We supply survey equipment to road, building and sports-ground contractors, who still set out points by hand with a pole and a paint can.
We want an autonomous marking robot to sell and hire to them: it drives to surveyed points and sprays dots and lines on the ground.

1. Volume is 200 a year. This is a premium product: reliable work in the field counts for more than a low price.
2. It drives at up to 8 km/h on asphalt, gravel and grass, and climbs a 15 % slope on rough grass.
3. It works 8 hours on one charge at 36 V, for which our depots have chargers. The battery is swapped without tools, and locks in place against a pull of 150 N.
4. Ready for work it weighs no more than 25 kg, so that one person can lift it into a van.
5. It passes an 800 mm door. It is at most 1,000 mm long and, with its antenna, 750 mm high.
6. It carries a satellite antenna or the customer's own receiver, up to 1.5 kg, on the 5/8-11 survey thread.
7. Marks lie within 20 mm of the surveyed point. Turning on the spot must not move the marking point.
8. It sprays from inverted marking-paint cans: 65 mm across, bodies 157 to 300 mm long, one-inch valve cup, up to 0.8 kg. A can of the same size is changed without tools.
9. A dot under 50 mm across must be possible. Spray height can be set over at least 40 mm.
10. An emergency stop cuts drive and spray, and halts the robot from full speed within 1.5 m, also when the battery drops out. It does not restart by itself.
11. With the power off, one person can wheel it by hand.
12. It works in rain and dust, and on days of 30 °C.

---

**What the ground and the lift ask**

At the 25 kg limit the robot weighs 245 N. A 15 % slope takes 36 N and rough grass about a tenth of the weight, 25 N: 61 N in all. 8 km/h is 2.2 m/s. For lifting I take the whole 245 N on one hoop, and for a clumsy landing the same 245 N on the front wheel.

**1. Keeping the mark still while the robot turns**

Two driven wheels share an axle line, with one free caster. The nozzle hangs under the middle of that line and the antenna stands straight above it, so a turn on the spot moves neither. Car-type steering cannot turn on the spot. Four driven wheels with skid steering can, but they scrub the turf and their turning centre shifts with grip.

The caster leads, its swivel 535 mm ahead of the axle. Behind the axle it would roll through every fresh centre line. It still does so in reverse, so the route software must keep it from backing over wet paint.

The antenna sits 588 mm above the ground, so 1° of tilt moves the mark by 10 mm. An inertial sensor on the logic board lets the computer correct for this.

**2. Wheels and drive**

A 16 inch tyre, 386 mm high, rolls over gravel and ruts. At 193 mm radius, 61 N asks 5.9 N m a wheel at 110 rpm.

- A direct hub motor with the chosen stator gives 1.8 N m, or 19 N from two wheels: too little.
- Inboard motors with chains put open drives beside wet paint.
- A geared hub motor fits. A sun of 21 teeth, planets of 33 on fixed pins and a ring of 87 give 4.14:1. 1.8 × 4.14 = 7.5 N m, rated 7 after losses, with a peak of 15.

The controller limits forward torque to 8 N m, because the nose is estimated to lift at 11.

At peak each planet tooth carries 15 N m / 3 / 43.5 mm = 115 N. That is about 35 MPa at the root of a 9 mm wide tooth, where cold acetal yields at some 65; life in a warm hub must be worked out and tested. Acetal runs quietly between steel gears. The shell turns on a 6804 and a 6903 bearing. A wave washer removes their end play.

The axle is held at both ends, 100 mm between tabs. Held at one end, it would carry 245 N × 50 mm = 12 N m through an M12 stub that the cable groove also weakens. The hub's nose has six lugs with plain holes, which are not used.

**3. A frame that is also the lifting handle**

Aluminium tube, 25 × 2, runs round both wheels and rises in two hoops over the axle. Taken as a simple beam, a hoop sees 245 N × 406 mm / 4 = 25 N m. Over 770 mm³ that is 32 MPa, against about 95 for welded 6061-T4. Bars between the hoops carry the spray tool, and a plate welded on top of the hoops carries the mast.

Welding pulls the head tube out of round. The caster's two 6001 bearings therefore sit in a separate turned cartridge, bonded in after coating. The clumsy landing puts 245 N × 49 / 22 mm = 0.55 kN on each, rated 2.4 kN static. The M12 swivel bolt is tightened to about 24 N m, or 10 kN, because it clamps an aluminium spacer.

**4. The battery as ballast**

8 hours at 78 W is 624 Wh. Sixty cells of 2.9 Ah would hold 626 Wh and leave no reserve. The 36 V pack therefore has cells of 3.5 Ah, which cost more and add about 0.12 kg, but give 21 Ah and 756 Wh in the same case. Placed across the nose, the battery's 4.1 kg gives 4.1 × 9.81 × 0.436 = 17.5 N m to hold the caster down. Over the axle it would give none.

The battery slides out to the left on an acetal rail whose tapered end finds the case's hooks. Its contacts meet inside the dock, behind a foam gasket. A key withdraws the bolt from an adjustable strike.

**5. Opening any can's valve**

The can stands inverted in a cradle that tips back 20° for loading. A plate above its base slides over 143 mm to suit bodies of 157 to 300.

A lever with arms of 105 and 48 mm lifts the nozzle. The stiffest valve asks about 30 N at the nozzle; with the return spring that is 16 N at the solenoid. A solenoid acting directly would need the full 30 N, and would stand where the spray leaves.

The 14 mm stroke lifts the nozzle 6.4 mm. About 3 mm raise the can to its plate and up to 2.5 open the valve. A spring link preloaded to 20 N takes the rest, so the core always seats. It reaches 29 N at most, or 63 N at the nozzle. The coil's pull is 17 N where the valve cracks: a margin of only 1 N.

The coil holds with 7 W and is bedded in a solid aluminium housing that sheds its heat.

**6. Stopping with the motors**

The stop button drops a self-holding relay, which cuts drive and spray until the operator resets it. A supply outside 29 to 45 V does the same. A further relay, closed when it has no current, then puts a 2.7 ohm resistor across the motor controller.

At full speed this brakes with 11 N m a wheel, or 114 N, falling with speed. At 25 kg the distance is mv²/F = 25 × 2.2² / 114 = 1.1 m, or about 1.25 m with the rotors' inertia. A toggle switch in the box's rear wall opens the brake loop for wheeling by hand.

**7. Bought parts and cables**

Bought: the IP66 enclosure, rims, tyres, caster wheel, stators, magnet rings, cell pack, lock, computer, receiver and motor controller. No mould for a box pays at 200 a year.

Motor leads leave through slanted holes in the axles. Motor, tool and antenna leads plug into the box's rear wall. On the boards in the box each job has its own plug family, so no plug fits a wrong socket.

**Making**

- Tubes: bent or sawn and notched, the head tube turned; all welded and powder-coated.
- Tabs, plates and deck: laser-cut; the deck is folded.
- Hub parts, axles and spacers: turned. Sun and planets are hobbed, the ring broached.
- Spray tool sheet: stainless, mostly 1.5 mm, laser-cut and bent. It needs no paint under overspray.
- Caster fork: investment-cast A356, because its legs sweep back and swell.
- Battery caps, dock and can seat: printed PA12, for their pockets and ribs.
- Battery case: sawn from an extrusion that includes the rail hooks.
- Wheel discs: spun.

**Assembly and service**

1. Weld and coat the frame, then bond in the swivel cartridge.
2. Build each motor on its axle. The shell and cover bearings slip on by hand. Lace the wheel round it.
3. Fit the caster, then lift the wheels into their open slots.
4. Fit the boards in the box, bolt both down together and wire them.
5. Fit rail and dock, connect the dock's lead inside the box and close the lid. Fit the battery and set the strike.
6. Bolt the spray tool under the hoops, then fit mast and antenna.

A wheel comes off with two nuts and one plug.

**Check against the brief**

1. Volume: met by processes without large moulds. Price: not costed.
2. 8 km/h: met at 36 V, as the motors themselves generate about 27 V at 110 rpm and the windings' resistance adds some 2 V under load; near the 29 V cut-off to be tested. Slope: torque met by calculation, 5.9 of 7 N m; grip on wet grass to be tested.
3. 8 hours: met up to an average of 756 Wh / 8 h = 94 W. Rough grass at full speed asks more than 78 W and eats into that reserve; to be tested. The brakes of point 10 take their holding current from it too, and cells fade with age; the test must show whether it is enough. Below 624 / 756 = 83 % of its capacity the pack falls short and must be replaced. Depot chargers: 42 V, 4 A at most and the plug still have to be confirmed. Swap without tools: met. 150 N pull: to be tested.
4. Mass: met without the brakes of point 10, 22.1 kg, or 24.4 with a full can of 0.8 kg and a further 1.5 kg receiver. Both brakes together may then weigh 0.6 kg, which is still to be checked.
5. Size: met. 688 wide; 822 long, or 920 with the caster turned forward; 651 high.
6. Receiver thread and load: met. The stud is 5/8-11, and 15 N sideways 100 mm up bends its 12.5 mm neck with only 8 MPa.
7. Fixed marking point: met as drawn, 0 mm off the axle's middle; build tolerance is to be measured. 20 mm accuracy: to be tested.
8. Can sizes: met. Opening the stiffest valve: to be tested, with only 1 N in hand. More starting current or a stronger coil must first widen that. Change without tools: met for equal cans; another length means moving three bolts.
9. Dot: about 35 mm expected at the lowest setting, to be tested. Height range: met, 50 mm. At the lowest setting the tool clears the ground by only 30 mm, so rough ground needs a higher one, where the dot must be measured too.
10. Stop: 1.25 m estimated on level ground, also when the battery drops out, to be tested. Missed on slopes: the brake's force fades with speed, so on 15 % a robot of 25 kg rolls on at about 0.7 m/s. Before any robot is sold or hired out, each drive wheel needs a spring-applied brake with a hand release, which closes when the stop relay drops and holds the robot on that slope. Its mass and holding current have to be worked out, and the stop down a 15 % slope tested. No restart: met.
11. Wheeling by hand: met with the brake released. If the switch is forgotten, the robot drags and the resistor warms. The wheel brakes of point 10 must also stay released while one person pushes, and the robot must not start until both are reset; to be tested.
12. Rain, dust and heat: to be tested.

There is no parking brake. On a 6 % slope the stopped robot creeps at about 0.25 m/s, so until the brakes of point 10 are fitted it must be parked on level ground or chocked. The model does not yet have these brakes.

design.py (build123d, millimetres) builds the pieces and their assembly, and ends with product, the parts list, where each made piece names the folder of its shop programs. Its other words: bodies: what moves as one, the first standing still; joins: how the copies of a body hold; joints: a tree, each at 0 in the pose drawn; stops: copies that meet at the end of a range; couples: gears, screws, belts and cables; followers: pushed along until they touch; rolls: how it runs on the floor; springs: their two ends; cables: drawn only; order: each copy with the way it comes from, and how far; show: about six seconds of the product at work; along: threaded on before the wire is fixed; carries: the load of its use; yearly: how many are made in a year; spec: the ratings, loads, sizes and flows of such a product; drives: what moves each axis; tools: tool points with their payload. Part 1 of 5:

FILE: design.py
"""TinySurveyor marking robot. x points to the rear, y to the robot's right; the origin is on the floor under the drive axle."""

from functools import cache
from math import acos, atan2, cos, degrees, hypot, pi, radians, sin, tan

from build123d import *


# Clearance holes and tap drills, by thread
CLEAR = {2.5: 2.9, 3: 3.4, 4: 4.5, 5: 5.5, 8: 8.2, 12: 12.2}
TAP_DRILL = {3: 2.5, 4: 3.3, 5: 4.2}
CLINCH_HOLE, RIVET_NUT = 6.4, (7, 12)  # for M5; the rivet nut's body and length
STANDOFF_HOLE = 4.2
BEARING_PRESS, ROTOR_PRESS, JOURNAL_PRESS = 0.02, 0.012, 0.006  # N7 seats in aluminium, M7 for the thin rotor bearings; ground k5 journals; C3 play
JOURNAL_SLIP = 0.012  # a ground g6 journal, on to which its bearing slips by hand
FOAM_T, FOAM_ROOM = 3, 2  # foam gaskets, free and fitted
CORD, CORD_GROOVE = 1.5, (2, 1.15)  # O-rings; width and depth of their grooves
TAPPING_CLEAR, TAPPING_PILOT = 3.2, (2.2, 7.5)  # for 2.9 screws in nylon
UNC_D, UNC_PITCH, UNC_DRILL = 15.875, 2.309, 13.5  # 5/8-11 UNC survey mount
BEARINGS = {"608": (8, 12.5, 22, 7), "6001": (12, 17.1, 28, 8), "6802": (15, 17.9, 24, 5), "6804": (20, 23.8, 32, 7), "6903": (17, 21.2, 30, 7)}  # bore, inner ring, outside, width

# Frame
TUBE_D, TUBE_WALL, BEND_R = 25, 2, 56
NOTCH_D, NOTCH_EAR = 25.25, 5  # a notched tube ends this far short of the other's axis
VENT_D = 3  # vents and drains the closed tubes
RAIL_Z, OUTER_Y, INNER_Y = 229, 315, 203
NOSE_X, NOSE_Y, NOSE_ANGLE = -535, 152, 41
CURL_X, SPLICE_X = 180, 120  # butt weld behind the rear hoop
SHOULDER_X = NOSE_X + (OUTER_Y - NOSE_Y) / tan(radians(NOSE_ANGLE))
JUNCTION_X = NOSE_X + (INNER_Y - NOSE_Y) / tan(radians(NOSE_ANGLE))
HOOP_X, HOOP_Z = 50, 463.5
HEAD_D, HEAD_H, HEAD_NOTCH_D, HEAD_EAR = 42, 30, 42.25, 16
HEAD_Z = RAIL_Z - HEAD_H / 2
CARTRIDGE_D, CARTRIDGE_BORE, CARTRIDGE_FLANGE, BOND_GAP = 34, 24, (39, 2), 0.15  # the swivel's bearing housing, bonded into the head tube
HEAD_BORE = CARTRIDGE_D + 2 * BOND_GAP
HEAD_PROFILE = [(HEAD_BORE / 2, 0.5), (HEAD_BORE / 2 + 0.5, 0), (HEAD_D / 2, 0, 1.5), (HEAD_D / 2, HEAD_H, 3), (HEAD_BORE / 2, HEAD_H)]
CROSS_W, CROSS_WALL, CROSS_END = 20, 2, INNER_Y - NOTCH_EAR  # square tubes under the box
AXLE_Z, WHEEL_Y = 193, (OUTER_Y + INNER_Y) / 2
TAB_T, TAB_W, TAB_DROP, TAB_R, TAB_SLOT = 8, 54, 24, 10, 10.3
PLATE_T = 6
SIDE_TAB_X, SIDE_TAB_W, SIDE_TAB_H, SIDE_TAB_HOLE = -99, 42, 33, (6, 20)  # hole and its drop, for the side mount
BAR_W, BAR_Y, BAR_END = 20, 48, HOOP_X - NOTCH_EAR
BRIDGE_Z, BRIDGE_SIZE, BRIDGE_HOLE = HOOP_Z + TUBE_D / 2, (110, 116), 32
TOP_Z, TOP_SIZE = BRIDGE_Z + PLATE_T, 120
TOP_BOLTS = [(x, y) for x in (-46, 46) for y in (-BAR_Y, BAR_Y)]
TOOL_BOLT_X, TOOL_THREAD = 25, 12
TOOL_BOLTS = [(x, y) for x in (-TOOL_BOLT_X, TOOL_BOLT_X) for y in (-BAR_Y, BAR_Y)]
DECK_T, DECK_Z, DECK_FRONT, DECK_REAR, DECK_Y, DECK_DEPTH = 2, 250, -500, -382, (-202, 216), 34

# Mast and antenna
MAST_Z, MAST_D, MAST_H, MAST_STUD, MAST_THREAD, MAST_RELIEF = TOP_Z + PLATE_T, 25, 100, 20, 24, (12.5, 4)
MAST_PROFILE = [(0, MAST_THREAD + 10), (UNC_DRILL / 2, MAST_THREAD + 6), (UNC_DRILL / 2, MAST_THREAD), (UNC_D / 2, MAST_THREAD), (UNC_D / 2, 0),
                (MAST_D / 2 - 0.5, 0), (MAST_D / 2, 0.5),
                (MAST_D / 2, MAST_H - 0.5), (MAST_D / 2 - 0.5, MAST_H), (MAST_RELIEF[0] / 2, MAST_H), (MAST_RELIEF[0] / 2, MAST_H + MAST_RELIEF[1]),
                (UNC_D / 2, MAST_H + MAST_RELIEF[1]),
                (UNC_D / 2, MAST_H + MAST_STUD - 1.5), (6.4, MAST_H + MAST_STUD), (0, MAST_H + MAST_STUD)]
ANTENNA_Z, ANTENNA_R, ANTENNA_RIM, ANTENNA_H, ANTENNA_THREAD, ANTENNA_TURN = MAST_Z + MAST_H, 90, 35, 63, 22, -44
ANTENNA_COLLAR, ANTENNA_BUSH, ANTENNA_TAB = (28, 5), 21, (97, 12, 3, 35)  # the mount's collar and body; the tab for a tape measure: reach, width, thickness, angle
TNC_AT, TNC_WAY = (0, 36, 15), (0, cos(radians(30)), -sin(radians(30)))
TNC_D, TNC_PANEL, TNC_PITCH, TNC_PLUG = 11.1, 12.7, 0.907, 34  # 7/16-28 and 1/2-28 UNEF
CABLE_D = 5
CABLE_OFF = (TUBE_D + CABLE_D) / 2  # a cable that is tied to a tube

# Hub motor, along its own z, outboard positive
SHOULDER, AXLE_D, AXLE_FLATS, AXLE_END, AXLE_THREAD, AXLE_PITCH = 50, 12, 10, 74, 18, 1.75
STATOR_Z, CARRIER_Z, CIRCLIP_Z, CIRCLIP_GROOVE = -17, 25, -6.5, (16.2, 1.1)  # DIN 471 groove
SHELL_SEAT, COVER_SEAT, HEAD_SEAT = [(BEARINGS[size][2] - BEARING_PRESS) / 2 for size in ("6903", "6804", "6001")]
ROTOR_SEAT = (BEARINGS["6802"][2] - ROTOR_PRESS) / 2
COVER_JOURNAL, ROTOR_JOURNAL, SHELL_JOURNAL = [(BEARINGS[size][0] - JOURNAL_SLIP) / 2 for size in ("6804", "6802", "6903")]  # only the turning rings are tight
PIN_JOURNAL = (BEARINGS["608"][0] + JOURNAL_PRESS) / 2
ROTOR_STEP, FLATS_Z, SUN_BORE = 7.1, CARRIER_Z - 1, 15  # the rotor's inner rings have 0.1 of end float between the axle's shoulder and the spacer's flange
ROTOR_SPACER, SPACER_FLANGE = (12.1, 14.6), (17, 0.6)  # bore and outside; the spacer leads the outboard nut's 12.5 kN to the axle's step on 52 mm2
SPACER_PROFILE = [(ROTOR_SPACER[0] / 2, ROTOR_STEP), (SPACER_FLANGE[0] / 2, ROTOR_STEP), *[(d / 2, ROTOR_STEP + SPACER_FLANGE[1]) for d in (SPACER_FLANGE[0], ROTOR_SPACER[1])],
                  *[(d / 2, CARRIER_Z) for d in reversed(ROTOR_SPACER)]]
SLEEVE_END = SHOULDER - 2.5  # a washer spreads the sleeve's load on the tab
AXLE_PROFILE = [(0, -AXLE_END), (4.8, -AXLE_END), (6, 1.2 - AXLE_END), (6, -SHOULDER), (9.5, -SHOULDER), (COVER_JOURNAL, 1 - SHOULDER), (COVER_JOURNAL, -34),
                (11.5, -34), (11.5, STATOR_Z), (8.48, STATOR_Z),
                (8.48, CIRCLIP_Z), (CIRCLIP_GROOVE[0] / 2, CIRCLIP_Z), (CIRCLIP_GROOVE[0] / 2, CIRCLIP_Z + CIRCLIP_GROOVE[1]), (8.48, CIRCLIP_Z + CIRCLIP_GROOVE[1]),
                (8.48, -3.3), (8.2, -3),
                (ROTOR_JOURNAL, -3), (ROTOR_JOURNAL, ROTOR_STEP - 0.5), (7.3, ROTOR_STEP), (6, ROTOR_STEP),
                (6, AXLE_END - 1.2), (4.8, AXLE_END), (0, AXLE_END)]
KEY_W, KEY_L, KEY_Z, KEY_FLOOR = 5, 10, -11.8, 5.5  # DIN 6885 key
LEAD_HOLE, LEAD_ANGLE, LEAD_Y = 5.5, 33, 5  # slanted cable way, where it leaves the shoulder
LEAD_FLOOR, LEAD_GROOVE_END = 4.2, -52.7  # the cable lies in this groove of the stub while the cover's 20 mm bearing and seal pass over it
LEAD_WAY = (0, -sin(radians(LEAD_ANGLE)), cos(radians(LEAD_ANGLE)))
FLANGE_R, FLANGE_IN, FLANGE_OUT, SHELL_R = 62, 25, 30, 55
LUGS, LUG_CIRCLE, LUG_R, LUG_Z, LUG_GAP, LUG_HOLE = 6, 44, 26, (37, 44), 12, (4.2, 6)  # six-bolt boss on the nose; nothing goes on it, so it is not tapped
SHELL_PROFILE = [(49, -FLANGE_OUT), (FLANGE_R - 0.5, -FLANGE_OUT), (FLANGE_R, 0.5 - FLANGE_OUT), (FLANGE_R, -FLANGE_IN), (SHELL_R, -FLANGE_IN), (SHELL_R, FLANGE_IN),
                 (FLANGE_R, FLANGE_IN), (FLANGE_R, FLANGE_OUT - 0.5),
                 (FLANGE_R - 0.5, FLANGE_OUT), (50.75, FLANGE_OUT), (50.75, 34), (44, LUG_Z[0]), *[(LUG_R, z) for z in LUG_Z], (19.5, LUG_Z[1]),
                 (19.5, 46), (18.5, 47), (14.4, 47), (14, 46.3),
                 (14, 42), (12.5, 42), (12.5, 40), (SHELL_SEAT, 40), (SHELL_SEAT, 33.5),
                 (15.5, 33), (44, 33), (44, 24.5), (48, 24.5), (48, 14.5), (48.5, 13.5), (48.5, 0.5 - FLANGE_OUT)]
COVER_RING_D, COVER_GROOVE_R, COVER_GROOVE = 94, 48.5 - CORD_GROOVE[1], (-28.3, -28.3 + CORD_GROOVE[0])
COVER_PROFILE = [(15.4, -47), (20, -47), (21, -46), (21, -41), (24, -38), (43, -38), (47.5, -33), (SHELL_R - 0.5, -33), (SHELL_R, -32.5), (SHELL_R, -FLANGE_OUT),
                 (48.45, -FLANGE_OUT),
                 (48.45, COVER_GROOVE[0]), (COVER_GROOVE_R, COVER_GROOVE[0]), (COVER_GROOVE_R, COVER_GROOVE[1]), (48.45, COVER_GROOVE[1]), (48.45, -25),
                 (47.95, -24.5),
                 (45.5, -24.5), (45.5, -30), (41.5, -34), (16.5, -34), (COVER_SEAT, -34.5), (COVER_SEAT, -41), (14, -41), (14, -42), (15, -42), (15, -46.3)]
COVER_SCREWS, COVER_SCREW_R, COVER_FACE, COVER_THREAD = 6, 51.75, -33, 8
INBOARD_BEARING_Z, OUTBOARD_BEARING_Z, ROTOR_BEARING_Z, SEAL_Z = -41, 33, (-3, 2), 42
WAVE_WASHER, WAVE_ROOM, WAVE_H = (17.3, 21, 0.5), 1, 1.5  # it presses the outboard bearing outward, which draws the inboard one against the axle's collar, and takes up 0.3 of error in the hub's lengths
SLOTS, MAGNETS, STATOR_R, STACK = 18, 20, 40, (-15, 1)
BELL_Z, BELL_BACK = (-3, 13), 11.5
BELL_KNURL, SUN_KNURL, RING_KNURL = (43.52, 6.5, 10), (9.025, 8.6, 13), (48.04, 14.5, 23.7)  # straight knurls carry the torque: radius, from, to
BELL_PROFILE = [(12.4, BELL_Z[0]), (14.5, BELL_Z[0]), (15, -2.5), (15, 6), (43, 6), *[(BELL_KNURL[0], z) for z in BELL_KNURL[1:]], (46, 10), (46, 11),
                (45.5, BELL_BACK), (15, BELL_BACK),
                (13.5, BELL_Z[1]), (9.3, BELL_Z[1]), (9, 12.7), (9, 7.6), (10.5, 7.6), (10.5, 7), (ROTOR_SEAT, 7), (ROTOR_SEAT, -2.6)]
BELL_VENTS, BELL_VENT_R, BELL_VENT_D = 6, 29, 16
MODULE, SUN_TEETH, PLANET_TEETH, RING_TEETH, BACKLASH, PLANETS = 1, 21, 33, 87, 0.08, 3
ORBIT_R = MODULE * (SUN_TEETH + PLANET_TEETH) / 2
SUN_FACE, PLANET_FACE, RING_FACE = (BELL_Z[1], 24.4), (15, 24), (14.5, 24.5)
SUN_TIP, PLANET_TIP, RING_TIP = MODULE * (SUN_TEETH / 2 + 1), MODULE * (PLANET_TEETH / 2 + 1), MODULE * (RING_TEETH / 2 - 0.85)
TOOTH_LEAD = (2.1, 0.8)  # the ends of planets and ring that meet as the shell goes on are chamfered: down the tooth, along it
SUN_PROFILE = [(SUN_BORE / 2, 8), (8.7, 8), *[(SUN_KNURL[0], z) for z in SUN_KNURL[1:]], (SUN_TIP, SUN_FACE[0]), (SUN_TIP, SUN_FACE[1]), (SUN_BORE / 2, SUN_FACE[1])]
PLANET_BEARING_Z = 16.4
PLANET_PROFILE = [(9.5, PLANET_FACE[0]), (PLANET_TIP, PLANET_FACE[0]), (PLANET_TIP, PLANET_FACE[1] - TOOTH_LEAD[1]), (PLANET_TIP - TOOTH_LEAD[0], PLANET_FACE[1]),
                  (11.4, PLANET_FACE[1]), (10.96, PLANET_FACE[1] - 0.4), (10.96, PLANET_BEARING_Z), (9.5, PLANET_BEARING_Z)]
RING_PROFILE = [(RING_TIP, RING_FACE[0] + TOOTH_LEAD[1]), (RING_TIP + TOOTH_LEAD[0], RING_FACE[0]), *[(RING_KNURL[0], z) for z in RING_KNURL[1:]],
                (47.6, RING_FACE[1]), (RING_TIP, RING_FACE[1])]
WAVE_SEAT = OUTBOARD_BEARING_Z - WAVE_ROOM
CARRIER_PROFILE = [(5, CARRIER_Z + 0.4), (5.4, CARRIER_Z), (33.5, CARRIER_Z), (34, CARRIER_Z + 0.5), (34, 29.5), (33.5, 30), (10.5, 30), (10.5, WAVE_SEAT),
                   (SHELL_JOURNAL, WAVE_SEAT), (SHELL_JOURNAL, SLEEVE_END - 1), (8, SLEEVE_END), (5, SLEEVE_END)]
CARRIER_PLAY, PIN_HOLE = 0.06, 7.98
PIN_PROFILE = [(0, 13.2), (10.5, 13.2), (10.8, 13.5), (10.8, PLANET_FACE[0] - 0.4), (5.5, PLANET_FACE[0] - 0.4), (5.5, PLANET_BEARING_Z),
               (PIN_JOURNAL, PLANET_BEARING_Z), (PIN_JOURNAL, 29.4), (3.6, 30), (0, 30)]
HALL_Z, HALL_R, HALL_SPAN, HALL_POST_R, HALL_POSTS, PCB_T = -21, (20, 44), 110, 24.3, (-125, -55), 1.6
HALL_SCREWS = [(HALL_POST_R * cos(radians(a)), HALL_POST_R * sin(radians(a))) for a in HALL_POSTS]

# Drive wheel: 16 inch tyre on an ISO 305 rim, radial spokes
SPOKES, SPOKE_D, SPOKE_R, SPOKE_HOLE, SPOKE_SEAT = 10, 2.3, 58, 2.8, (4.5, 1.8)  # a side; the head's counterbore
SPOKE_ELBOW, SPOKE_END = (SPOKE_R, 23.3), (145.2, 1.5)
SPOKE_WAY = Vector(SPOKE_END[0] - SPOKE_ELBOW[0], 0, SPOKE_END[1] - SPOKE_ELBOW[1]).normalized()
RIM_HALF = [(142.5, 6), (145.5, 15), (151.5, 15), (152, 14.5), (152.5, 15), (159, 15), (159, 12.5), (152.5, 12.5), (152.5, 9), (149, 9), (149, 6), (145, 6)]
TYRE_R, TYRE_W, KNOBS, KNOB_H, VALVE_ANGLE = 193, 48, 50, 3, 9
DISC_T, DISC_BORE, DISC_FLAT_R, DISC_R, DISC_RIM_Z = 1, 102, 64, 143.5, 13
DISC_DRAINS, DISC_DRAIN_R, DISC_DRAIN_D = 20, 140.5, 2.5

# Caster: a bought 7 x 1 3/4 inch wheel with an ETRTO 47-93 tyre on a split rim
TRAIL, CASTER_R, CASTER_W = 49, 87, 45
CAP_H, FORK_BOSS = 3, 32
FORK_TOP, FORK_GAP, FORK_ARCH, FORK_NUT_Z, FORK_SEAT = HEAD_Z - CAP_H, 52, 189, 199, (17, 33)  # the axle's spot faces: diameter, y
FORK_ROWS = [(75, 41, 57, 31, 6), (85, 33, 62, 34, 6), (100, 25, 61, 35, 6), (120, 14, 57, 36, 5), (140, 1, 53, 37, 4.5), (160, -14, 47, 37, 4),
             (176, -25, 41, 36, 3.2), (189, -28, 35, 33, 2.7), (199, -27, 29, 28, 2.3), (207, -21, 21, 21, 2)]  # z, front, rear, half width, fullness
CASTER_HUB_W, CASTER_SEAT_R, CASTER_FLANGE_R, CASTER_WEB, CASTER_SPOKES, CASTER_BORE = 44, 46.5, 54, 2, 3, 21.94
RIM_SCREW_R, VALVE_HOLE, CASTER_VALVE = 31, 8.5, (31, 20)  # the bent valve's end: radius and height
CASTER_AXLE = (7.96, 66, 16)  # a sleeve nut: diameter, length, depth of its M6 thread
HEAD_SEAT_DEEP = BEARINGS["6001"][3]
CARTRIDGE_PROFILE = [(CARTRIDGE_BORE / 2, HEAD_SEAT_DEEP), (HEAD_SEAT, HEAD_SEAT_DEEP), (HEAD_SEAT, 0.4), (14.4, 0), (14.4, -CARTRIDGE_FLANGE[1]),
                     (CARTRIDGE_FLANGE[0] / 2 - 1, -CARTRIDGE_FLANGE[1]), (CARTRIDGE_FLANGE[0] / 2, 1 - CARTRIDGE_FLANGE[1]), (CARTRIDGE_FLANGE[0] / 2, 0),
                     (CARTRIDGE_D / 2, 0), (CARTRIDGE_D / 2, HEAD_H - 0.5), (CARTRIDGE_D / 2 - 0.5, HEAD_H), (14.4, HEAD_H), (HEAD_SEAT, HEAD_H - 0.4),
                     (HEAD_SEAT, HEAD_H - HEAD_SEAT_DEEP), (CARTRIDGE_BORE / 2, HEAD_H - HEAD_SEAT_DEEP)]
CAP_PROFILE = [(6.1, 0), (8.5, 0), (8.5, 0.5), (13.5, 0.5), (13.5, CAP_H - 1), (12.5, CAP_H), (6.1, CAP_H)]
SWIVEL_SPACER, WHEEL_SPACER, WHEEL_COLLAR = (12.2, 17, 14), (8.2, 12.5, 30), (8.2, 12.5, 4)  # bore, outside, length

# Electronics box: a stock enclosure, about the middle of its underside
BOX_X, BOX_Z, BOX_L, BOX_W, BASE_H, LID_H, BOX_WALL, DRAFT = -218, 237, 260, 360, 76, 35, 3, 1
POST, POST_R, WALL_INSET, BAND_INSET, BAND_H, LID_RECESS = 18, 6, 2.5, 1.3, 11, 2
FOOT_H, LID_LIP, SEAM = 8, 5, 0.8  # the bands round the base's foot and the lid's top, and the groove at the joint
GASKET_W, GASKET_T, GASKET_ROOM = 2.5, FOAM_T, 1.9  # foam in a rebate of the lid, whose rim is the stop
LID_Z, LID_FLOOR = BOX_Z + BASE_H, 4
ROOF_Z = LID_Z + LID_H - LID_RECESS
POSTS = [(i * (BOX_L - POST) / 2, j * (BOX_W - POST) / 2) for i in (-1, 1) for j in (-1, 1)]
CROSS_X, BOX_BOLT_Y, FLOOR_RING_D = 110, 150, 7
BOX_BOLTS = [(x, y) for x in (-CROSS_X, CROSS_X) for y in (-BOX_BOLT_Y, BOX_BOLT_Y)]
PORT_X, PORT_Z, PORT_HOLE, GLAND_HOLE = -85, 46, 22.25, 16.25
SOCKET_Z, SOCKETS = 36, ((-140, 16.25), (140, 16.25), (-70, 12.2), (95, 12.8))  # y and hole: left motor, right motor, tool, antenna
RELEASE_Y, RELEASE_HOLE, RELEASE_BODY, RELEASE_PIVOT, RELEASE_THROW = -105, 12.2, (16, 28, 22), 4, 24  # the brake's release switch in the rear wall
SOCKET_NOSE, SOCKET_TAIL, PLUG_END = 12, -12, 46
STOP_AT, LAMP_AT, TYPE_PLATE_AT, TYPE_PLATE, STOP_TRAVEL = (2, 0), (3, -95), (3, 105), (28, 70, 0.5), 4
TRAY_SIZE, TRAY_T, STANDOFF_H = (238, 316), 2, 10
TRAY_Z = BOX_Z + BOX_WALL
BOARD_Z = TRAY_Z + STANDOFF_H
POWER_AT, POWER_SIZE = (-55, 60), (100, 160)
POWER_HOLES = [(x, y) for x in (-45, 45) for y in (-75, 12, 75)]
DRIVE_PLUG, POWER_PITCH = (24, 68), 7.2  # J2, an XT60
TERMINALS, TERMINAL_PITCH = {"J1": ((-30, 70), 180), "J8": ((43, 52), 90)}, 5.08  # place and turn: battery lead, brake resistor
PLUGS = {"Stop plug": (9.7, 7.4, 10, 17.5), "Coil plug": (7.9, 8.5, 11, 16.5), "Command plug": (17.9, 4.5, 6, 8), "Supply plug": (10.2, 5.2, 11, 20),
         "Signal plug": (12.4, 5.8, 7, 10), "Lamp plug": (10.2, 5.8, 3, 16), "Charger plug": (7.9, 8.5, 11, 16.5)}
PLUG_PINS = {"Coil plug": (3.96, 1.7), "Supply plug": (5, 1.8)}  # pitch and hole of the two that have thick pins
POWER_SIGNALS = {"J3": ("Stop plug", (32, -72)), "J4": ("Coil plug", (12, -72)), "J5": ("Command plug", (-8, -72)), "J6": ("Supply plug", (-32, -72))}
RESISTOR_AT, RESISTOR_SIZE, RESISTOR_FOOT, RESISTOR_LUG = (50, 132), (65, 25, 24), (47, 47.5, 3.6), (44, 12)  # the lugs' reach and height
RESISTOR_HOLES, STUD = [(x, y) for x in (-17.5, 17.5) for y in (-18.5, 18.5)], (4, 10)
LOGIC_AT, LOGIC_SIZE = (0, -85), (200, 110)
LOGIC_HOLES = [(x, y) for x in (-95, 0, 95) for y in (-50, 50)]
LOGIC_SIGNALS = {"J1": ("Supply plug", (-78, 47)), "J2": ("Command plug", (-52, 47)), "J3": ("Signal plug", (60, 47)), "J4": ("Lamp plug", (22, 47))}
COMPUTER_AT, RECEIVER_AT, MODEM_AT = (-48, 0), (58, 12), (58, -32)
# Raspberry Pi 4, face down on a raised socket: 85 x 56, holes of 2.7 on 58 x 49, the header between two of them, pin 1 in its inner row
COMPUTER_SIZE, COMPUTER_HOLES, COMPUTER_POST = (85, 56), [(x, y) for x in (-39, 19) for y in (-24.5, 24.5)], 22
MODULE_SIZES, MODULE_POST, MODULE_INSET = ((71, 46), (51, 30)), 12, 3.5
HEADER_AT = ((-10, -24.5), (0, 18.5), (0, 10.5))  # each module's socket, from its middle
HEADERS = [(x + dx, y + dy) for (x, y), (dx, dy) in zip((COMPUTER_AT, RECEIVER_AT, MODEM_AT), HEADER_AT)]
USB_SOCKET, UFL_AT = (44.5, 1, -4.5), (15, -11)  # the mouth of the computer's USB-A socket, under its board, and the modem's U.FL socket
LTE_AT, LTE_SIZE = (40, 50), (70, 18, 1)  # x and height on the left wall
CONTROLLER_AT, CONTROLLER_SIZE, CONTROLLER_FLANGE = (58, 39), (83, 123, 25), 8.5
CONTROLLER_HOLES = [(x, y) for x in (-34, 34) for y in (-56, 56)]

# Battery, about the middle of its case
BATTERY_X, BATTERY_Z, CASE_L, CASE_W, CASE_H, CASE_WALL, CASE_R = -436, 287, 354, 105, 62, 2, 4
CASE_GUSSET, CAP_T, CAP_THREAD = 8.5, 6, 9
CASE_SCREWS = [(x, z) for x in (-48.3, 48.3) for z in (-26.8, 26.8)]
RACK_L, RACK_HEAD, RACK_NECK, RACK_H, RACK_SCREWS, SINK_D = 340, 50, 40, 6, (-140, 0, 140), 9.4
RACK_TIP, RACK_LEAD_IN, RACK_BEVEL_Z, RACK_RAMP = 26, 60, 4.5, (20, 6)  # the rail's end is tapered, bevelled below and ramped on top: length, degrees
CAP_LEAD_IN = (4, 1.2)  # the contact cap's lower edge rides up on to the rail
CELL_PITCH, CELL_L, CELL_GROUPS, PACK_Y = 18.4, 65, 4, -104  # 18650 cells
PACK_END = PACK_Y + CELL_GROUPS * (CELL_L + 1) + 1
PAD_X, PAD_SIZE, PAD_ROOM = 41.5, (8, 3, 36), 2  # foam between pack and cap
LOCK_Y, CHARGE_AT, LOCK_D, CHARGE_D, PANEL_PLAY = -152, (-124, -5), 19, 16, 0.25  # lock and charge socket sit in the case's wall, each on an O-ring
PANEL_X, PANEL_HOLES = -CASE_W / 2, ((LOCK_Y, 0), CHARGE_AT)
LOCK_RING_D, CHARGE_RING_D = 20, 17  # the O-rings' bores
BEZEL, CHARGE_PLATE, CHARGE_TAIL = (25, 2.5), (24, 2), 10  # the lock's round nut and the socket's square plate: across, thick
NECK_D, BEAD_D, MOUTH_D, NECK_H, STRAP_ANGLE = 14.5, 16, 12.5, 1, 132  # the nose of either: a dust cap's ring lies behind its bead, and the cap plugs its mouth
SHELF_X, SHELF_Z = (-4, 44), (16, 20)  # two shelves of the handle cap stop the pack
KEY_PLUG_AT, CHARGE_PLUG_AT = (-11, -157), (-11, -143)  # on the protection board, a finger's reach inside the case
BOLT_X, BOLT_D, BOLT_Z, BOLT_TRAVEL, BOLT_HOLE = -34, 6, (-36, -16), 8, 9  # the lock's bolt passes a wiper in the case's floor
STRIKE_SIZE, STRIKE_SETTING, STRIKE_HOLES = (22, 14, 5), 1.5, [(-5.5, 0), (5.5, 0)]  # set against the bolt in slots of the deck
STRIKE_AT = (BOLT_X - 6, LOCK_Y - (BOLT_D + STRIKE_SIZE[1]) / 2 - 0.3)
STRIKE_SCREWS = [(STRIKE_AT[0] + x, STRIKE_AT[1]) for x, _ in STRIKE_HOLES]
LOCK_L, KEY_OPEN, KEY_ON = 26, -45, 90  # the key stands at locked and off
CONTACT_SIZE, CONTACT_EAR, HANDLE_REACH, DOCK_L, DOCK_H, DOCK_CROWN = (32, 14), 23, 28, 36, 55, 3
DOCK_Y = CASE_L / 2 + CAP_T
CAP_FLOOR = DOCK_Y - 2.5
SNOUT, SNOUT_R, SNOUT_PLAY = (62, 24, 10), 4, 0.6  # the contacts meet inside the dock, where the blades lie behind its face
CONTACT_Y = DOCK_Y + SNOUT[2]
POCKET_Y, PLUG_BACK = CONTACT_Y + FOAM_ROOM, CONTACT_Y + 10
SOCKET_GASKET = (39, 21)
PACK_PLUG_AT = (-25, PACK_END + 8, -18)
DOCK_EAR, DOCK_SCREWS = 5, [(x, DOCK_Y - 14) for x in (-40, 40)]

# Spray tool, about the can's axis, at floor height
SHEET_T, CAN_D, CAN_Z, CAN_BODY = 1.5, 65, 107, 210  # CAN_Z: the can's lower seam
TOOL_FOOT = CAN_Z - 30
CRADLE_IN, CHANNEL_IN, HANGER_IN = 33.5, 36, 38.5  # half widths inside
FACET = tan(radians(22.5))
MOUNT_T, MOUNT_X, MOUNT_W, MOUNT_HOLE = 3, (-66, 62), 122, 44
MOUNT_Z = HOOP_Z - TUBE_D / 2 - MOUNT_T
HANGER_FRONT, HANGER_Z, HANGER_SILL, HANGER_Y, WEB = -48, 270, 347, 61, 7
FLANGE_X, CHANNEL_Y, LIP, CHANNEL_Z, TAPER = 14, 66, 10, (TOOL_FOOT, 432), (195, 49)  # where the flanges begin to narrow, and to what
HEIGHT_BOLTS, HEIGHT_RANGE = [(y, z) for y in (-51, 51) for z in (285, 350)], (-37, 13)
CAN_GAP = 3  # anything from 2 to 4 serves; the shortest can rises 1.6 as the cradle swings shut
CAN_PLATE_Z, CAN_PLATE_RANGE, CAN_TAB, CAN_BOLT_Z, CAN_FACETS = CAN_Z + CAN_BODY + CAN_GAP, (-53, 90), (20, 22), 14, (135, 180, 225)  # bodies of 157 to 300
CRADLE_Z, CRADLE_WING, PIVOT_X, PIVOT_Z, TIP_ANGLE = (TOOL_FOOT - 2, 243), 24, -7, TOOL_FOOT + 12, 20
BUSH_PROFILE = [(2.1, 0), (3.5, 0), (3.5, 2.8), (5.5, 2.8), (5.5, 3.7), (5.2, 4), (2.1, 4)]
PIVOT_HOLE, CATCH_X, CATCH_Z, CATCH_HOLE, CATCH_TRAVEL, EAR_H = 7.2, 30, 224, 5.3, 5, 38
BRACKET_T, BRACKET_Y, BRACKET_H, BRACKET_SCREWS = 2, 42, 50, [(52, CATCH_Z + z) for z in (-18, 18)]
LEVER_X, LEVER_Z, LEVER_W, LEVER_H, LEVER_TIP, LEVER_HOLE, NOZZLE_HOLE = 48, TOOL_FOOT, 16, 8, 7, 4.03, 11.5
SOLENOID_X, SOLENOID_D, SOLENOID_Z, STROKE, CORE_D, CORE_PIN, POLE_H = -57, 30, (TOOL_FOOT + 51, TOOL_FOOT + 101), 14, 13, 3, 12
CORE_CONE, CORE_TIP, CORE_FLATS, COIL_LEAD_Y = 60, 5, 12, 11  # core and pole meet in a cone, which pulls over a long stroke
LEVER_TOP, CORE_PIN_Z = LEVER_Z + LEVER_H / 2, LEVER_Z - (LEVER_H + CORE_PIN) / 2
LEVER_LAND, LEVER_RELIEF = 3, (12, 1.2)  # the land under the nozzle; width and depth of the relief on each side
LEVER_SWING = degrees(atan2(STROKE, LEVER_X - SOLENOID_X))
LEVER_ROOM, LEVER_SLOT = LEVER_TOP + 13, LEVER_W + 3
SPRING_X, SPRING_D, SPRING_WIRE, SPRING_POCKET, SPRING_Z = -28, 6, 0.5, 7, (LEVER_TOP - 5, LEVER_TOP + 15)
# A cup hangs from the core on a preloaded spring: it is rigid while the valve opens, and gives once the valve has bottomed, so that the core always seats
LINK_D, LINK_BORE, LINK_WEB, LINK_SLOT, LINK_TRAVEL, LINK_Z = 18, 13.5, 4, (LEVER_TIP + 1, LEVER_TOP + 2), 7, (CORE_PIN_Z - 4.5, SOLENOID_Z[0] - STROKE - 1)
LINK_SCREW, LINK_HEAD, LINK_HOLE = (8, 25, 6, 11), (13, 5.5), 8.2  # ISO 7379: shoulder and its length, thread and its length
LINK_SPRING_D, LINK_WIRE, LINK_SPRING_Z = 12, 1.1, (LINK_Z[1] - LINK_SCREW[1], LINK_Z[1] - LINK_WEB)
LINK_PROFILE = [(LINK_BORE / 2, LINK_Z[0]), (LINK_D / 2, LINK_Z[0]), (LINK_D / 2, LINK_Z[1] - 0.5), (LINK_D / 2 - 0.5, LINK_Z[1]), (LINK_HOLE / 2, LINK_Z[1]),
                *[(d / 2, LINK_SPRING_Z[1]) for d in (LINK_HOLE, LINK_BORE)]]
HOUSING_BACK, HOUSING_W, HOUSING_WALL, HOUSING_Z = -CRADLE_IN - SHEET_T, 40, 2.5, (TOOL_FOOT, SOLENOID_Z[1] + 4)  # square bar
HOUSING_BORE, HOUSING_POCKET, HOUSING_THREAD = SOLENOID_D + 0.25, (31, HOUSING_W - 2 * HOUSING_WALL, 7), 5.5  # the pocket's sides and corner
HOUSING_SCREWS, SOLENOID_SCREWS = [(y, HOUSING_Z[1] - drop) for y in (-8.5, 8.5) for drop in (35, 10)], (-7, 7)
RELIEF_WINDOW = (4, 10)  # in the cradle's bends, so that these do not draw the screw holes beside them
WINDOW_Z = PIVOT_Z + (HOUSING_Z[1] - PIVOT_Z) / cos(radians(TIP_ANGLE)) + (PIVOT_X + CHANNEL_IN + SHEET_T) * tan(radians(TIP_ANGLE))  # the housing's roof stops here
NOZZLE_TIP, JET_D, JET_MOUTH, JET_ANGLE, FEED_D, FEED_END, STEM_SEAT = -9, 0.8, 4.6, 60, 2, -4.8, 3.9  # a short jet in a cone: a dot of 35 from the lowest setting
NOZZLE_PROFILE = [(JET_MOUTH / 2, NOZZLE_TIP), (3.5, NOZZLE_TIP), (4.5, NOZZLE_TIP + 1), (4.5, 0), (8, 0), (8, 3.5), (7.5, 4), (STEM_SEAT / 2, 4),
                  (STEM_SEAT / 2, 0), (FEED_D / 2, 0), (FEED_D / 2, FEED_END), (JET_D / 2, FEED_END),
                  (JET_D / 2, NOZZLE_TIP + (JET_MOUTH - JET_D) / 2 / tan(radians(JET_ANGLE / 2)))]

X, Y, Z = Vector(1, 0, 0), Vector(0, 1, 0), Vector(0, 0, 1)
ADD, CUT = Mode.ADD, Mode.SUBTRACT
FROM_FLOOR = (Align.CENTER, Align.CENTER, Align.MIN)


# Sketches and features that many pieces share

def outline(points, plane=Plane.XY):
    """A face through its corners (u, v); a third number rounds that corner."""
    with BuildSketch(plane) as sketch:
        Polygon(*[p[:2] for p in points], align=None)
        for p in points:
            if len(p) > 2:
                fillet(sketch.vertices().sort_by_distance((p[0], p[1], 0))[0], p[2])
    return sketch.sketch


def mirrored(half):
    """The corners given, and back along their mirror image in v."""
    return half + [(p[0], -p[1], *p[2:]) for p in reversed(half)]


def folded(line, t, plane=Plane.XY):
    """The section of a bent sheet that lies to the left of line; each bend has one thickness of inside radius."""
    points = [Vector(*p) for p in line]
    ways = [(b - a).normalized() for a, b in zip(points, points[1:])]
    near, far = [], []
    for p, a, b in zip(points, ways[:1] + ways, ways + ways[-1:]):
        q, turn = p + Z.cross(a + b) * (t / (1 + a.dot(b))), a.cross(b).Z
        radii = [(), ()] if abs(turn) < 1e-6 else [(2 * t,), (t,)] if turn > 0 else [(t,), (2 * t,)]
        near.append((p.X, p.Y, *radii[0]))
        far.append((q.X, q.Y, *radii[1]))
    return outline(near + far[::-1], plane)


def rounded(length, width, r, plane=Plane.XY, at=((0, 0),)):
    with BuildSketch(plane) as sketch:
        with Locations(*at):
            RectangleRounded(length, width, r)
    return sketch.sketch


def slotted(start, end, width, plane):
    with BuildSketch(plane) as sketch:
        SlotCenterPoint(((start[0] + end[0]) / 2, (start[1] + end[1]) / 2), end, width)
    return sketch.sketch


def hexagon(flats, plane=Plane.XY):
    with BuildSketch(plane) as sketch:
        RegularPolygon(flats / 2, 6, major_radius=False)
    return sketch.sketch


def double_d(d, flats, plane=Plane.XY):
    with BuildSketch(plane) as sketch:
        Circle(d / 2)
        Rectangle(flats, 2 * d, mode=Mode.INTERSECT)
    return sketch.sketch


def tube_section(plane):
    with BuildSketch(plane) as sketch:
        Circle(TUBE_D / 2)
        Circle(TUBE_D / 2 - TUBE_WALL, mode=CUT)
    return sketch.sketch


def level(z):
    return Plane.XY.offset(z)


def up(z):
    return Pos(0, 0, z)


def side(y):
    """The x-z plane at y; its normal is -y."""
    return Plane.XZ.offset(-y)


def polar(r, angle, z=0):
    return Vector(r * cos(radians(angle)), r * sin(radians(angle)), z)


def ring_of(count, r, z=0, start=0):
    return [polar(r, start + 360 * k / count, z) for k in range(count)]


def facing(at, way):
    """The place of a part whose own z points along way."""
    return Plane(at, z_dir=way).location


def turned(profile, mode=ADD):
    revolve(outline(profile, Plane.XZ), Axis.Z, mode=mode)


def rods(places, way, d, length, mode=ADD):
    with Locations(*[facing(at, way) for at in places]):
        Cylinder(d / 2, length, align=FROM_FLOOR, mode=mode)


def holes(places, way, d, depth):
    rods(places, way, d, depth, CUT)


def block(xs, ys, zs, mode=ADD):
    with Locations((sum(xs) / 2, sum(ys) / 2, sum(zs) / 2)):
        Box(*[abs(b - a) for a, b in (xs, ys, zs)], mode=mode)


def round_corners(part, corners, r):
    """Rounds a sheet's corners, each given by a point half way through the sheet."""
    fillet([part.edges().sort_by(lambda edge: (edge @ 0.5 - Vector(p)).length)[0] for p in corners], r)


def sleeve(bore, outside, length):
    with BuildPart() as part:
        turned([(bore / 2, 0), (outside / 2, 0), (outside / 2, length), (bore / 2, length)])
    return part.part


def solid_of(profile):
    with BuildPart() as part:
        turned(profile)
    return part.part


def flank(teeth, radii, thinner):
    """Points (radius, angle from the tooth's middle) of a 20 degree involute."""
    pitch, involute = MODULE * teeth / 2, lambda a: tan(a) - a
    base = pitch * cos(radians(20))
    return [(r, degrees((pi * MODULE / 2 - thinner) / (2 * pitch) + involute(radians(20)) - involute(acos(min(base / r, 1))))) for r in radii]


def gear_corners(teeth, root, tip, thinner):
    base = max(root, MODULE * teeth / 2 * cos(radians(20)))
    points = flank(teeth, [root] * (root < base) + [base + (tip - base) * k / 3 for k in range(4)], thinner)
    tooth = [(r, -a) for r, a in points] + points[::-1]
    return [tuple(polar(r, a + 360 * k / teeth))[:2] for k in range(teeth) for r, a in tooth]


def cut_teeth(teeth, face):
    """Takes the gaps out of a turned gear blank."""
    with BuildSketch(level(face[0])) as gaps:
        Circle(MODULE * (teeth / 2 + 2))
        Polygon(*gear_corners(teeth, MODULE * (teeth / 2 - 1.25), MODULE * (teeth / 2 + 1.05), BACKLASH), align=None, mode=CUT)
    extrude(gaps.sketch, face[1] - face[0], mode=CUT)


# Standard parts

@cache
def screw(kind, d, length):
    """Socket screws: ISO 4762 cap, ISO 7380 button, ISO 10642 flat."""
    r, tip = d / 2, [(0, -length), (0.38 * d, -length), (d / 2, 0.12 * d - length)]
    if kind == "cap":
        head, top, key = {2.5: 2.25, 3: 2.75, 4: 3.5, 5: 4.25}[d], d, {2.5: 2, 3: 2.5, 4: 3, 5: 4}[d]
        profile = [(r, 0), (head, 0), (head, 0.9 * d), (0.9 * head, d), (0, d)]
    elif kind == "button":
        head, top, key = {12: 10.5}.get(d, 0.95 * d), 0.55 * d, 0.62 * d
        profile = [(r, 0), (head, 0), (head, 0.15 * top), (0.9 * head, 0.42 * top), (0.68 * head, 0.78 * top), (0.42 * head, top), (0, top)]
    else:
        top, key = 0, 0.62 * d
        profile = [(r, -0.62 * d), (1.12 * d, 0), (0, 0)]
    with BuildPart() as part:
        turned(tip + profile)
        extrude(hexagon(key, level(top)), -0.4 * d, mode=CUT)
    return part.part


@cache
def nut(d, flats, height, collar=0):
    """A hexagon nut; collar: the nylon insert above it."""
    with BuildPart() as part:
        extrude(hexagon(flats), height)
        if collar:
            turned([(0, height), (0.47 * flats, height), (0.4 * flats, height + collar), (0, height + collar)])
        holes([(0, 0, 0)], Z, d, height + collar)
    return part.part


def lock_nut(d):
    return nut(d, *{4: (7, 3.2, 1.8), 12: (18, 10.8, 3.6)}[d])


@cache
def washer(d):
    return sleeve(*{3: (3.2, 7, 0.5), 4: (4.3, 9, 0.8), 5: (5.3, 10, 1), 6: (6.4, 12, 1.6), 8: (8.4, 16, 1.6), 12: (13, 24, 2.5)}[d])


@cache
def make_flange_nut():
    with BuildPart() as part:
        turned([(0, 0), (5.9, 0), (5.9, 1), (4, 1.8), (0, 1.8)])
        extrude(hexagon(8), 5)
        holes([(0, 0, 0)], Z, 5, 5)
    return part.part


@cache
def make_tapping_screw():
    with BuildPart() as part:
        turned([(0, -9.5), (0.3, -9.5), (1.45, -7.2), (1.45, 0), (2.75, 0), (2.75, 1.4), (1.8, 2.4), (0, 2.4)])
        with Locations((0, 0, 2.4)):
            for turn in (0, 90):
                Box(2.8, 0.6, 2.6, rotation=(0, 0, turn), mode=CUT)
    return part.part


@cache
def o_ring(bore):
    with BuildPart() as part:
        Torus((bore + CORD) / 2, CORD / 2)
    return part.part


@cache
def make_clinch_nut():
    return solid_of([(2.5, -0.9), (CLINCH_HOLE / 2, -0.9), (CLINCH_HOLE / 2, 0), (4.35, 0), (4.35, 2), (2.5, 2)])


@cache
def make_stud():
    """Self-clinching; its head lies flush in the sheet."""
    d, length = STUD
    return solid_of([(0, 0), (d / 2, 0), (d / 2, length - 0.12 * d), (0.38 * d, length), (0, length)])


@cache
def e_clip(groove, outside, t):
    with BuildPart() as part:
        turned([(groove / 2, 0), (outside / 2, 0), (outside / 2, t), (groove / 2, t)])
        block((0, outside), (-0.45 * groove, 0.45 * groove), (0, t), CUT)
    return part.part


@cache
def heat_insert(d, length):
    return solid_of([(d / 2, -length), (d / 2 + 0.5, -length), (d / 2 + 0.5, 0), (d / 2, 0)])


@cache
def dowel(d, length):
    return solid_of([(0, 0), (0.4 * d, 0), (d / 2, 0.1 * d), (d / 2, length - 0.1 * d), (0.4 * d, length), (0, length)])


@cache
def inner_ring(size):
    bore, ring, _, width = BEARINGS[size]
    return solid_of([(bore / 2 + 0.3, 0), (ring / 2, 0), (ring / 2, width), (bore / 2 + 0.3, width), (bore / 2, width - 0.3), (bore / 2, 0.3)])


@cache
def outer_ring(size):
    """With its balls and seals, which stand back from the faces."""
    bore, ring, outside, width = BEARINGS[size]
    r, land, seal = outside / 2, outside / 2 - (ring - bore) / 2, ring / 2 + 0.05
    return solid_of([(land, 0), (r - 0.3, 0), (r, 0.3), (r, width - 0.3), (r - 0.3, width), (land, width), (land, width - 0.3), (seal, width - 0.3), (seal, 0.3),
                     (land, 0.3)])


@cache
def shaft_seal(bore, outside):
    r, R = bore / 2, outside / 2
    return solid_of([(R - 1.2, 0), (R, 0), (R, 5), (r + 1, 5), (r, 2), (r + 0.8, 1), (r + 2, 3.8), (R - 1.2, 3.8)])


@cache
def panel_socket(d, coupling):
    """A round connector, about the panel's face."""
    with BuildPart() as part:
        turned([(0, SOCKET_TAIL), (d / 2 - 1.5, SOCKET_TAIL), (d / 2 - 1.5, -9), (d / 2, -9), (d / 2, 3), (coupling / 2, 3), (coupling / 2, SOCKET_NOSE),
                (0, SOCKET_NOSE)])
        extrude(hexagon(round(d + 3)), 3)
    return part.part


@cache
def cable_plug(coupling, end):
    """Coupling ring, body and bend relief, about its socket's panel."""
    r = coupling / 2
    return solid_of([(r, 4), (r + 2, 4), (r + 2, 16), (r, 17), (r, end - 10), (CABLE_D / 2 + 1, end), (0, end), (0, SOCKET_NOSE), (r, SOCKET_NOSE)])


@cache
def grommet(cable, hole, wall):
    r = hole / 2
    return solid_of([(cable / 2, -wall - 1.5), (r - 0.3, -wall - 1.5), (r + 0.7, -wall), (r, -wall), (r, 0), (r + 1.5, 0), (r + 1.5, 1.5), (cable / 2 + 1, 4),
                     (cable / 2, 4)])


@cache
def make_cable_tie():
    """Round a tube on its own z, and a cable that lies at +x."""
    slant = degrees(acos((TUBE_D - CABLE_D) / 2 / CABLE_OFF))
    with BuildPart() as part:
        with BuildSketch():
            for band, mode in ((1, ADD), (0, CUT)):
                big, small = TUBE_D / 2 + band, CABLE_D / 2 + band
                with BuildLine():
                    ThreePointArc(polar(big, slant), (-big, 0), polar(big, -slant))
                    ThreePointArc(X * CABLE_OFF + polar(small, slant), (CABLE_OFF + small, 0), X * CABLE_OFF + polar(small, -slant))
                    for a in (slant, -slant):
                        Line(polar(big, a), X * CABLE_OFF + polar(small, a))
                make_face(mode=mode)
        extrude(amount=1.5, both=True)
        block((CABLE_OFF + CABLE_D / 2 + 0.3, CABLE_OFF + CABLE_D / 2 + 4), (-2, 2), (-2.2, 2.2))
    return part.part


def make_gland():
    d, cable, flats, top = 16, 7, 19, 25
    r = 0.56 * flats
    with BuildPart() as part:
        turned([(cable / 2, -8), (d / 2, -8), (d / 2, 5.5), (r, 5.5), (r, top - 6), (0.95 * r, top - 5), (0.4 * flats, top), (cable / 2, top)])
        extrude(hexagon(flats), 3.5)
        holes([(0, 0, 0)], Z, cable, top)
    return part.part


# Frame: one weldment. The rails lie in their own x-y plane, and are turned over for the left side.

@cache
def make_outer_rail():
    with BuildPart() as part:
        with BuildLine() as path:
            FilletPolyline((NOSE_X, HEAD_EAR), (NOSE_X, NOSE_Y), (SHOULDER_X, OUTER_Y), (CURL_X, OUTER_Y), radius=BEND_R)
            ThreePointArc((CURL_X, OUTER_Y), (CURL_X + BEND_R, WHEEL_Y), (CURL_X, INNER_Y))
            Line((CURL_X, INNER_Y), (SPLICE_X, INNER_Y))
        sweep(tube_section(Plane((NOSE_X, HEAD_EAR, 0), z_dir=Y)), path.wire())
        holes([(NOSE_X, 0, -TUBE_D)], Z, HEAD_NOTCH_D, 2 * TUBE_D)
    return part.part


RAIL_VENTS = [(x - JUNCTION_X, 0, TUBE_D / 2) for x in (-HOOP_X, HOOP_X)]


@cache
def make_inner_rail():
    """About the point where its axis meets the nose's slant."""
    slant, square = polar(1, NOSE_ANGLE), polar(1, NOSE_ANGLE - 90)
    with BuildPart() as part:
        extrude(tube_section(Plane.YZ.offset(-TUBE_D)), SPLICE_X - JUNCTION_X + TUBE_D)
        split(bisect_by=Plane(square * NOTCH_EAR, z_dir=square))
        holes([slant * -2 * TUBE_D], slant, NOTCH_D, 4 * TUBE_D)
        holes(RAIL_VENTS, -Z, VENT_D, TUBE_D)
    return part.part


@cache
def make_hoop():
    rise = HOOP_Z - RAIL_Z
    with BuildPart() as part:
        with BuildLine(Plane.YZ) as path:
            FilletPolyline((-INNER_Y, NOTCH_EAR), (-INNER_Y, rise), (INNER_Y, rise), (INNER_Y, NOTCH_EAR), radius=BEND_R)
        sweep(tube_section(Plane((0, -INNER_Y, NOTCH_EAR), z_dir=Z)), path.wire())
        holes([(-TUBE_D, y, 0) for y in (-INNER_Y, INNER_Y)], X, NOTCH_D, 2 * TUBE_D)
    return part.part

@cache
def make_cross_tube():
    rail = RAIL_Z - BOX_Z + CROSS_W / 2
    with BuildPart() as part:
        Box(CROSS_W, 2 * CROSS_END, CROSS_W)
        Box(CROSS_W - 2 * CROSS_WALL, 2 * CROSS_END, CROSS_W - 2 * CROSS_WALL, mode=CUT)
        holes([(-CROSS_W, y, rail) for y in (-INNER_Y, INNER_Y)], X, NOTCH_D, 2 * CROSS_W)
        holes([(0, y, 0) for y in (-BOX_BOLT_Y, BOX_BOLT_Y)], Z, RIVET_NUT[0], CROSS_W)
    return part.part


def make_spine():
    with BuildPart() as part:
        extrude(tube_section(Plane.YZ.offset(HEAD_EAR)), DECK_FRONT - NOSE_X - HEAD_EAR)
        holes([(0, 0, -TUBE_D)], Z, HEAD_NOTCH_D, 2 * TUBE_D)
    return part.part


def make_head_tube():
    with BuildPart() as part:
        turned(HEAD_PROFILE)
    return part.part


@cache
def make_axle_tab():
    top = RAIL_Z - TUBE_D / 2 - AXLE_Z
    with BuildPart() as part:
        extrude(outline([(-TAB_W / 2, top), (-TAB_W / 2, -TAB_DROP, TAB_R), (-TAB_SLOT / 2, -TAB_DROP, 2), (-TAB_SLOT / 2, 0), (TAB_SLOT / 2, 0),
                         (TAB_SLOT / 2, -TAB_DROP, 2), (TAB_W / 2, -TAB_DROP, TAB_R), (TAB_W / 2, top)]), TAB_T)
        extrude(double_d(AXLE_D + 0.1, TAB_SLOT), TAB_T, mode=CUT)
    return part.part


@cache
def make_side_tab():
    with BuildPart() as part:
        extrude(outline([(-SIDE_TAB_W / 2, 0), (-SIDE_TAB_W / 2, -SIDE_TAB_H, TAB_R), (SIDE_TAB_W / 2, -SIDE_TAB_H, TAB_R), (SIDE_TAB_W / 2, 0)]), PLATE_T)
        holes([(0, -SIDE_TAB_HOLE[1], 0)], Z, SIDE_TAB_HOLE[0], PLATE_T)
    return part.part


def make_deck():
    """A channel across the nose, about the middle of the battery's place; its flanges are notched over the tubes."""
    front, rear, r = DECK_FRONT - BATTERY_X, DECK_REAR - BATTERY_X, NOTCH_D / 2
    crown = RAIL_Z + r - DECK_Z
    nose = NOSE_Y + (DECK_FRONT - NOSE_X) * tan(radians(NOSE_ANGLE)) - r / cos(radians(NOSE_ANGLE))
    with BuildPart() as part:
        extrude(folded([(rear, -DECK_DEPTH), (rear, 0), (front, 0), (front, -DECK_DEPTH)], DECK_T, side(DECK_Y[1])), DECK_Y[1] - DECK_Y[0])
        for x, y in ((front - 1, nose), (rear - DECK_T - 1, INNER_Y - r)):
            for s in (-1, 1):
                extrude(outline([(s * y, -2 * DECK_DEPTH), (s * y, crown, r), (s * OUTER_Y, crown), (s * OUTER_Y, -2 * DECK_DEPTH)], Plane.YZ.offset(x)), DECK_T + 2,
                        mode=CUT)
        holes([(0, y, 0) for y in RACK_SCREWS] + [(*p, 0) for p in DOCK_SCREWS], -Z, CLEAR[4], DECK_T)
        for x, y in STRIKE_SCREWS:
            extrude(slotted((x, y - STRIKE_SETTING), (x, y + STRIKE_SETTING), CLEAR[4], Plane.XY), -DECK_T, mode=CUT)
        holes([(front, 0, RAIL_Z - DECK_Z - 6)], X, VENT_D, DECK_T)
    return part.part


@cache
def make_bridge_bar():
    with BuildPart() as part:
        Box(2 * BAR_END, BAR_W, TUBE_D)
        holes([(x, -BAR_W, 0) for x in (-HOOP_X, HOOP_X)], Y, NOTCH_D, 2 * BAR_W)
        holes([(x, 0, -TUBE_D / 2) for x in (-TOOL_BOLT_X, TOOL_BOLT_X)], Z, 5, TOOL_THREAD)
        holes([(x, 0, -TUBE_D / 2) for x in (-TOOL_BOLT_X, TOOL_BOLT_X)], Z, TAP_DRILL[5], TOOL_THREAD + 3)
    return part.part


def make_bridge_plate():
    with BuildPart() as part:
        extrude(rounded(*BRIDGE_SIZE, 2), PLATE_T)
        holes([(0, 0, 0)], Z, BRIDGE_HOLE, PLATE_T)
        holes([(*p, 0) for p in TOP_BOLTS], Z, 5, PLATE_T)
    return part.part


# Mast and antenna

def make_top_plate():
    with BuildPart() as part:
        extrude(rounded(TOP_SIZE, TOP_SIZE, 2), PLATE_T)
        holes([(0, 0, 0)], Z, 16.25, PLATE_T)
        holes([(*p, 0) for p in TOP_BOLTS], Z, CLEAR[5], PLATE_T)
    return part.part


def make_mast_bolt():
    with BuildPart() as part:
        extrude(hexagon(23.8), 10)
        turned([(0, -25.4), (6.5, -25.4), (UNC_D / 2, -24), (UNC_D / 2, 0), (0, 0)])
    return part.part


def make_mast():
    """A survey pole extension: 5/8-11 UNC socket below, stud above."""
    with BuildPart() as part:
        turned(MAST_PROFILE)
    return part.part


def make_antenna_base():
    foot, bush, (reach, width, t, angle) = ANTENNA_COLLAR[1], ANTENNA_BUSH / 2, ANTENNA_TAB
    with BuildPart() as part:
        turned([(bush, foot), (36, foot, 4), (45, 22), (70, 27, 30), (84, ANTENNA_RIM), (80, ANTENNA_RIM), (68, 30), (43, 25), (34, 9), (bush + 2, 9),
                (bush + 2, ANTENNA_THREAD + 4), (0, ANTENNA_THREAD + 4), (0, ANTENNA_THREAD + 2), (bush, ANTENNA_THREAD + 2)])
        holes([Vector(TNC_AT) - Vector(TNC_WAY) * 4], TNC_WAY, 10, 20)
        extrude(outline(mirrored([(78, width / 2 + 2), (reach, width / 2 - 2, 3)]), Plane((0, 0, ANTENNA_RIM), x_dir=polar(1, angle))), -t)
        holes([polar(reach - 4, angle, ANTENNA_RIM)], -Z, 3, t)
    return part.part


def make_antenna_mount():
    (collar, foot), bush = ANTENNA_COLLAR, ANTENNA_BUSH / 2
    with BuildPart() as part:
        turned([(UNC_D / 2, 0), (collar / 2 - 0.5, 0), (collar / 2, 0.5), (collar / 2, foot), (bush, foot), (bush, ANTENNA_THREAD + 2), (0, ANTENNA_THREAD + 2),
                (0, ANTENNA_THREAD), (UNC_D / 2, ANTENNA_THREAD)])
        holes(ring_of(24, collar / 2 + 0.6), Z, 2, foot)  # flutes
    return part.part


def make_antenna_bumper():
    z = ANTENNA_RIM
    with BuildPart() as part:
        turned([(80, z), (87, z), (ANTENNA_R, z + 3, 1.5), (86.5, z + 6), (88, z + 9, 1), (85, z + 12), (80, z + 12)])
    return part.part


def make_radome():
    z = ANTENNA_RIM + 12
    with BuildPart() as part:
        with BuildSketch(Plane.XZ):
            with BuildLine():
                Spline((85, z), (60, z + 10), (0, ANTENNA_H), tangents=((-1, 0.7), (-1, 0)))
                Line((0, ANTENNA_H), (0, ANTENNA_H - 2.5))
                Spline((0, ANTENNA_H - 2.5), (59, z + 7.5), (80, z), tangents=((1, 0), (1, -0.6)))
                Line((80, z), (85, z))
            make_face()
        revolve(axis=Axis.Z)
    return part.part


def make_antenna_patch():
    """Ground plane and stacked patches."""
    z = ANTENNA_RIM
    return solid_of([(0, z), (80, z), (80, z + 1.5), (45, z + 1.5), (45, z + 8), (32, z + 8), (32, z + 13), (0, z + 13)])


def make_antenna_socket():
    with BuildPart() as part:
        turned([(0, -3), (5, -3), (5, 12), (TNC_D / 2, 12), (TNC_D / 2, 10 + SOCKET_NOSE), (0, 10 + SOCKET_NOSE)])
        extrude(hexagon(13, level(8)), 4)
    return part.part


# Hub motor

@cache
def make_axle():
    with BuildPart() as part:
        turned(AXLE_PROFILE)
        for s in (-1, 1):
            for zs in ((-AXLE_END, -SHOULDER), (FLATS_Z, AXLE_END)):
                block((s * AXLE_FLATS / 2, s * AXLE_D), (-AXLE_D, AXLE_D), zs, CUT)
        extrude(slotted((0, KEY_Z - (KEY_L - KEY_W) / 2), (0, KEY_Z + (KEY_L - KEY_W) / 2), KEY_W, side(KEY_FLOOR)), -KEY_W, mode=CUT)
        holes([Vector(0, LEAD_Y, -SHOULDER) - Vector(LEAD_WAY) * 8], LEAD_WAY, LEAD_HOLE, 50)
        groove_end = (0, LEAD_FLOOR + CABLE_D / 2, LEAD_GROOVE_END)
        holes([groove_end], -Z, CABLE_D, AXLE_END + LEAD_GROOVE_END)
    return part.part


@cache
def make_circlip():
    with BuildPart() as part:
        turned([(CIRCLIP_GROOVE[0] / 2, 0), (10.4, 0), (10.4, 1), (CIRCLIP_GROOVE[0] / 2, 1)])
        block((-1, 1), (-11, 0), (0, 1), CUT)
    return part.part


@cache
def make_key():
    with BuildPart() as part:
        extrude(slotted((0, KEY_Z - (KEY_L - KEY_W) / 2), (0, KEY_Z + (KEY_L - KEY_W) / 2), KEY_W, side(KEY_FLOOR)), -KEY_W)
    return part.part


def spoke_holes(s):
    """Where the spokes pass the outboard (1) or inboard (-1) flange's face."""
    return ring_of(SPOKES, SPOKE_R, s * FLANGE_OUT, 0 if s > 0 else 180 / SPOKES)


DISC_SCREWS = ring_of(SPOKES, SPOKE_R, FLANGE_OUT, 180 / SPOKES)
COVER_HOLES = ring_of(COVER_SCREWS, COVER_SCREW_R, -FLANGE_OUT)
LUG_HOLES, LUG_GAPS = ring_of(LUGS, LUG_CIRCLE / 2, LUG_Z[1]), ring_of(LUGS, LUG_R, LUG_Z[0], 180 / LUGS)
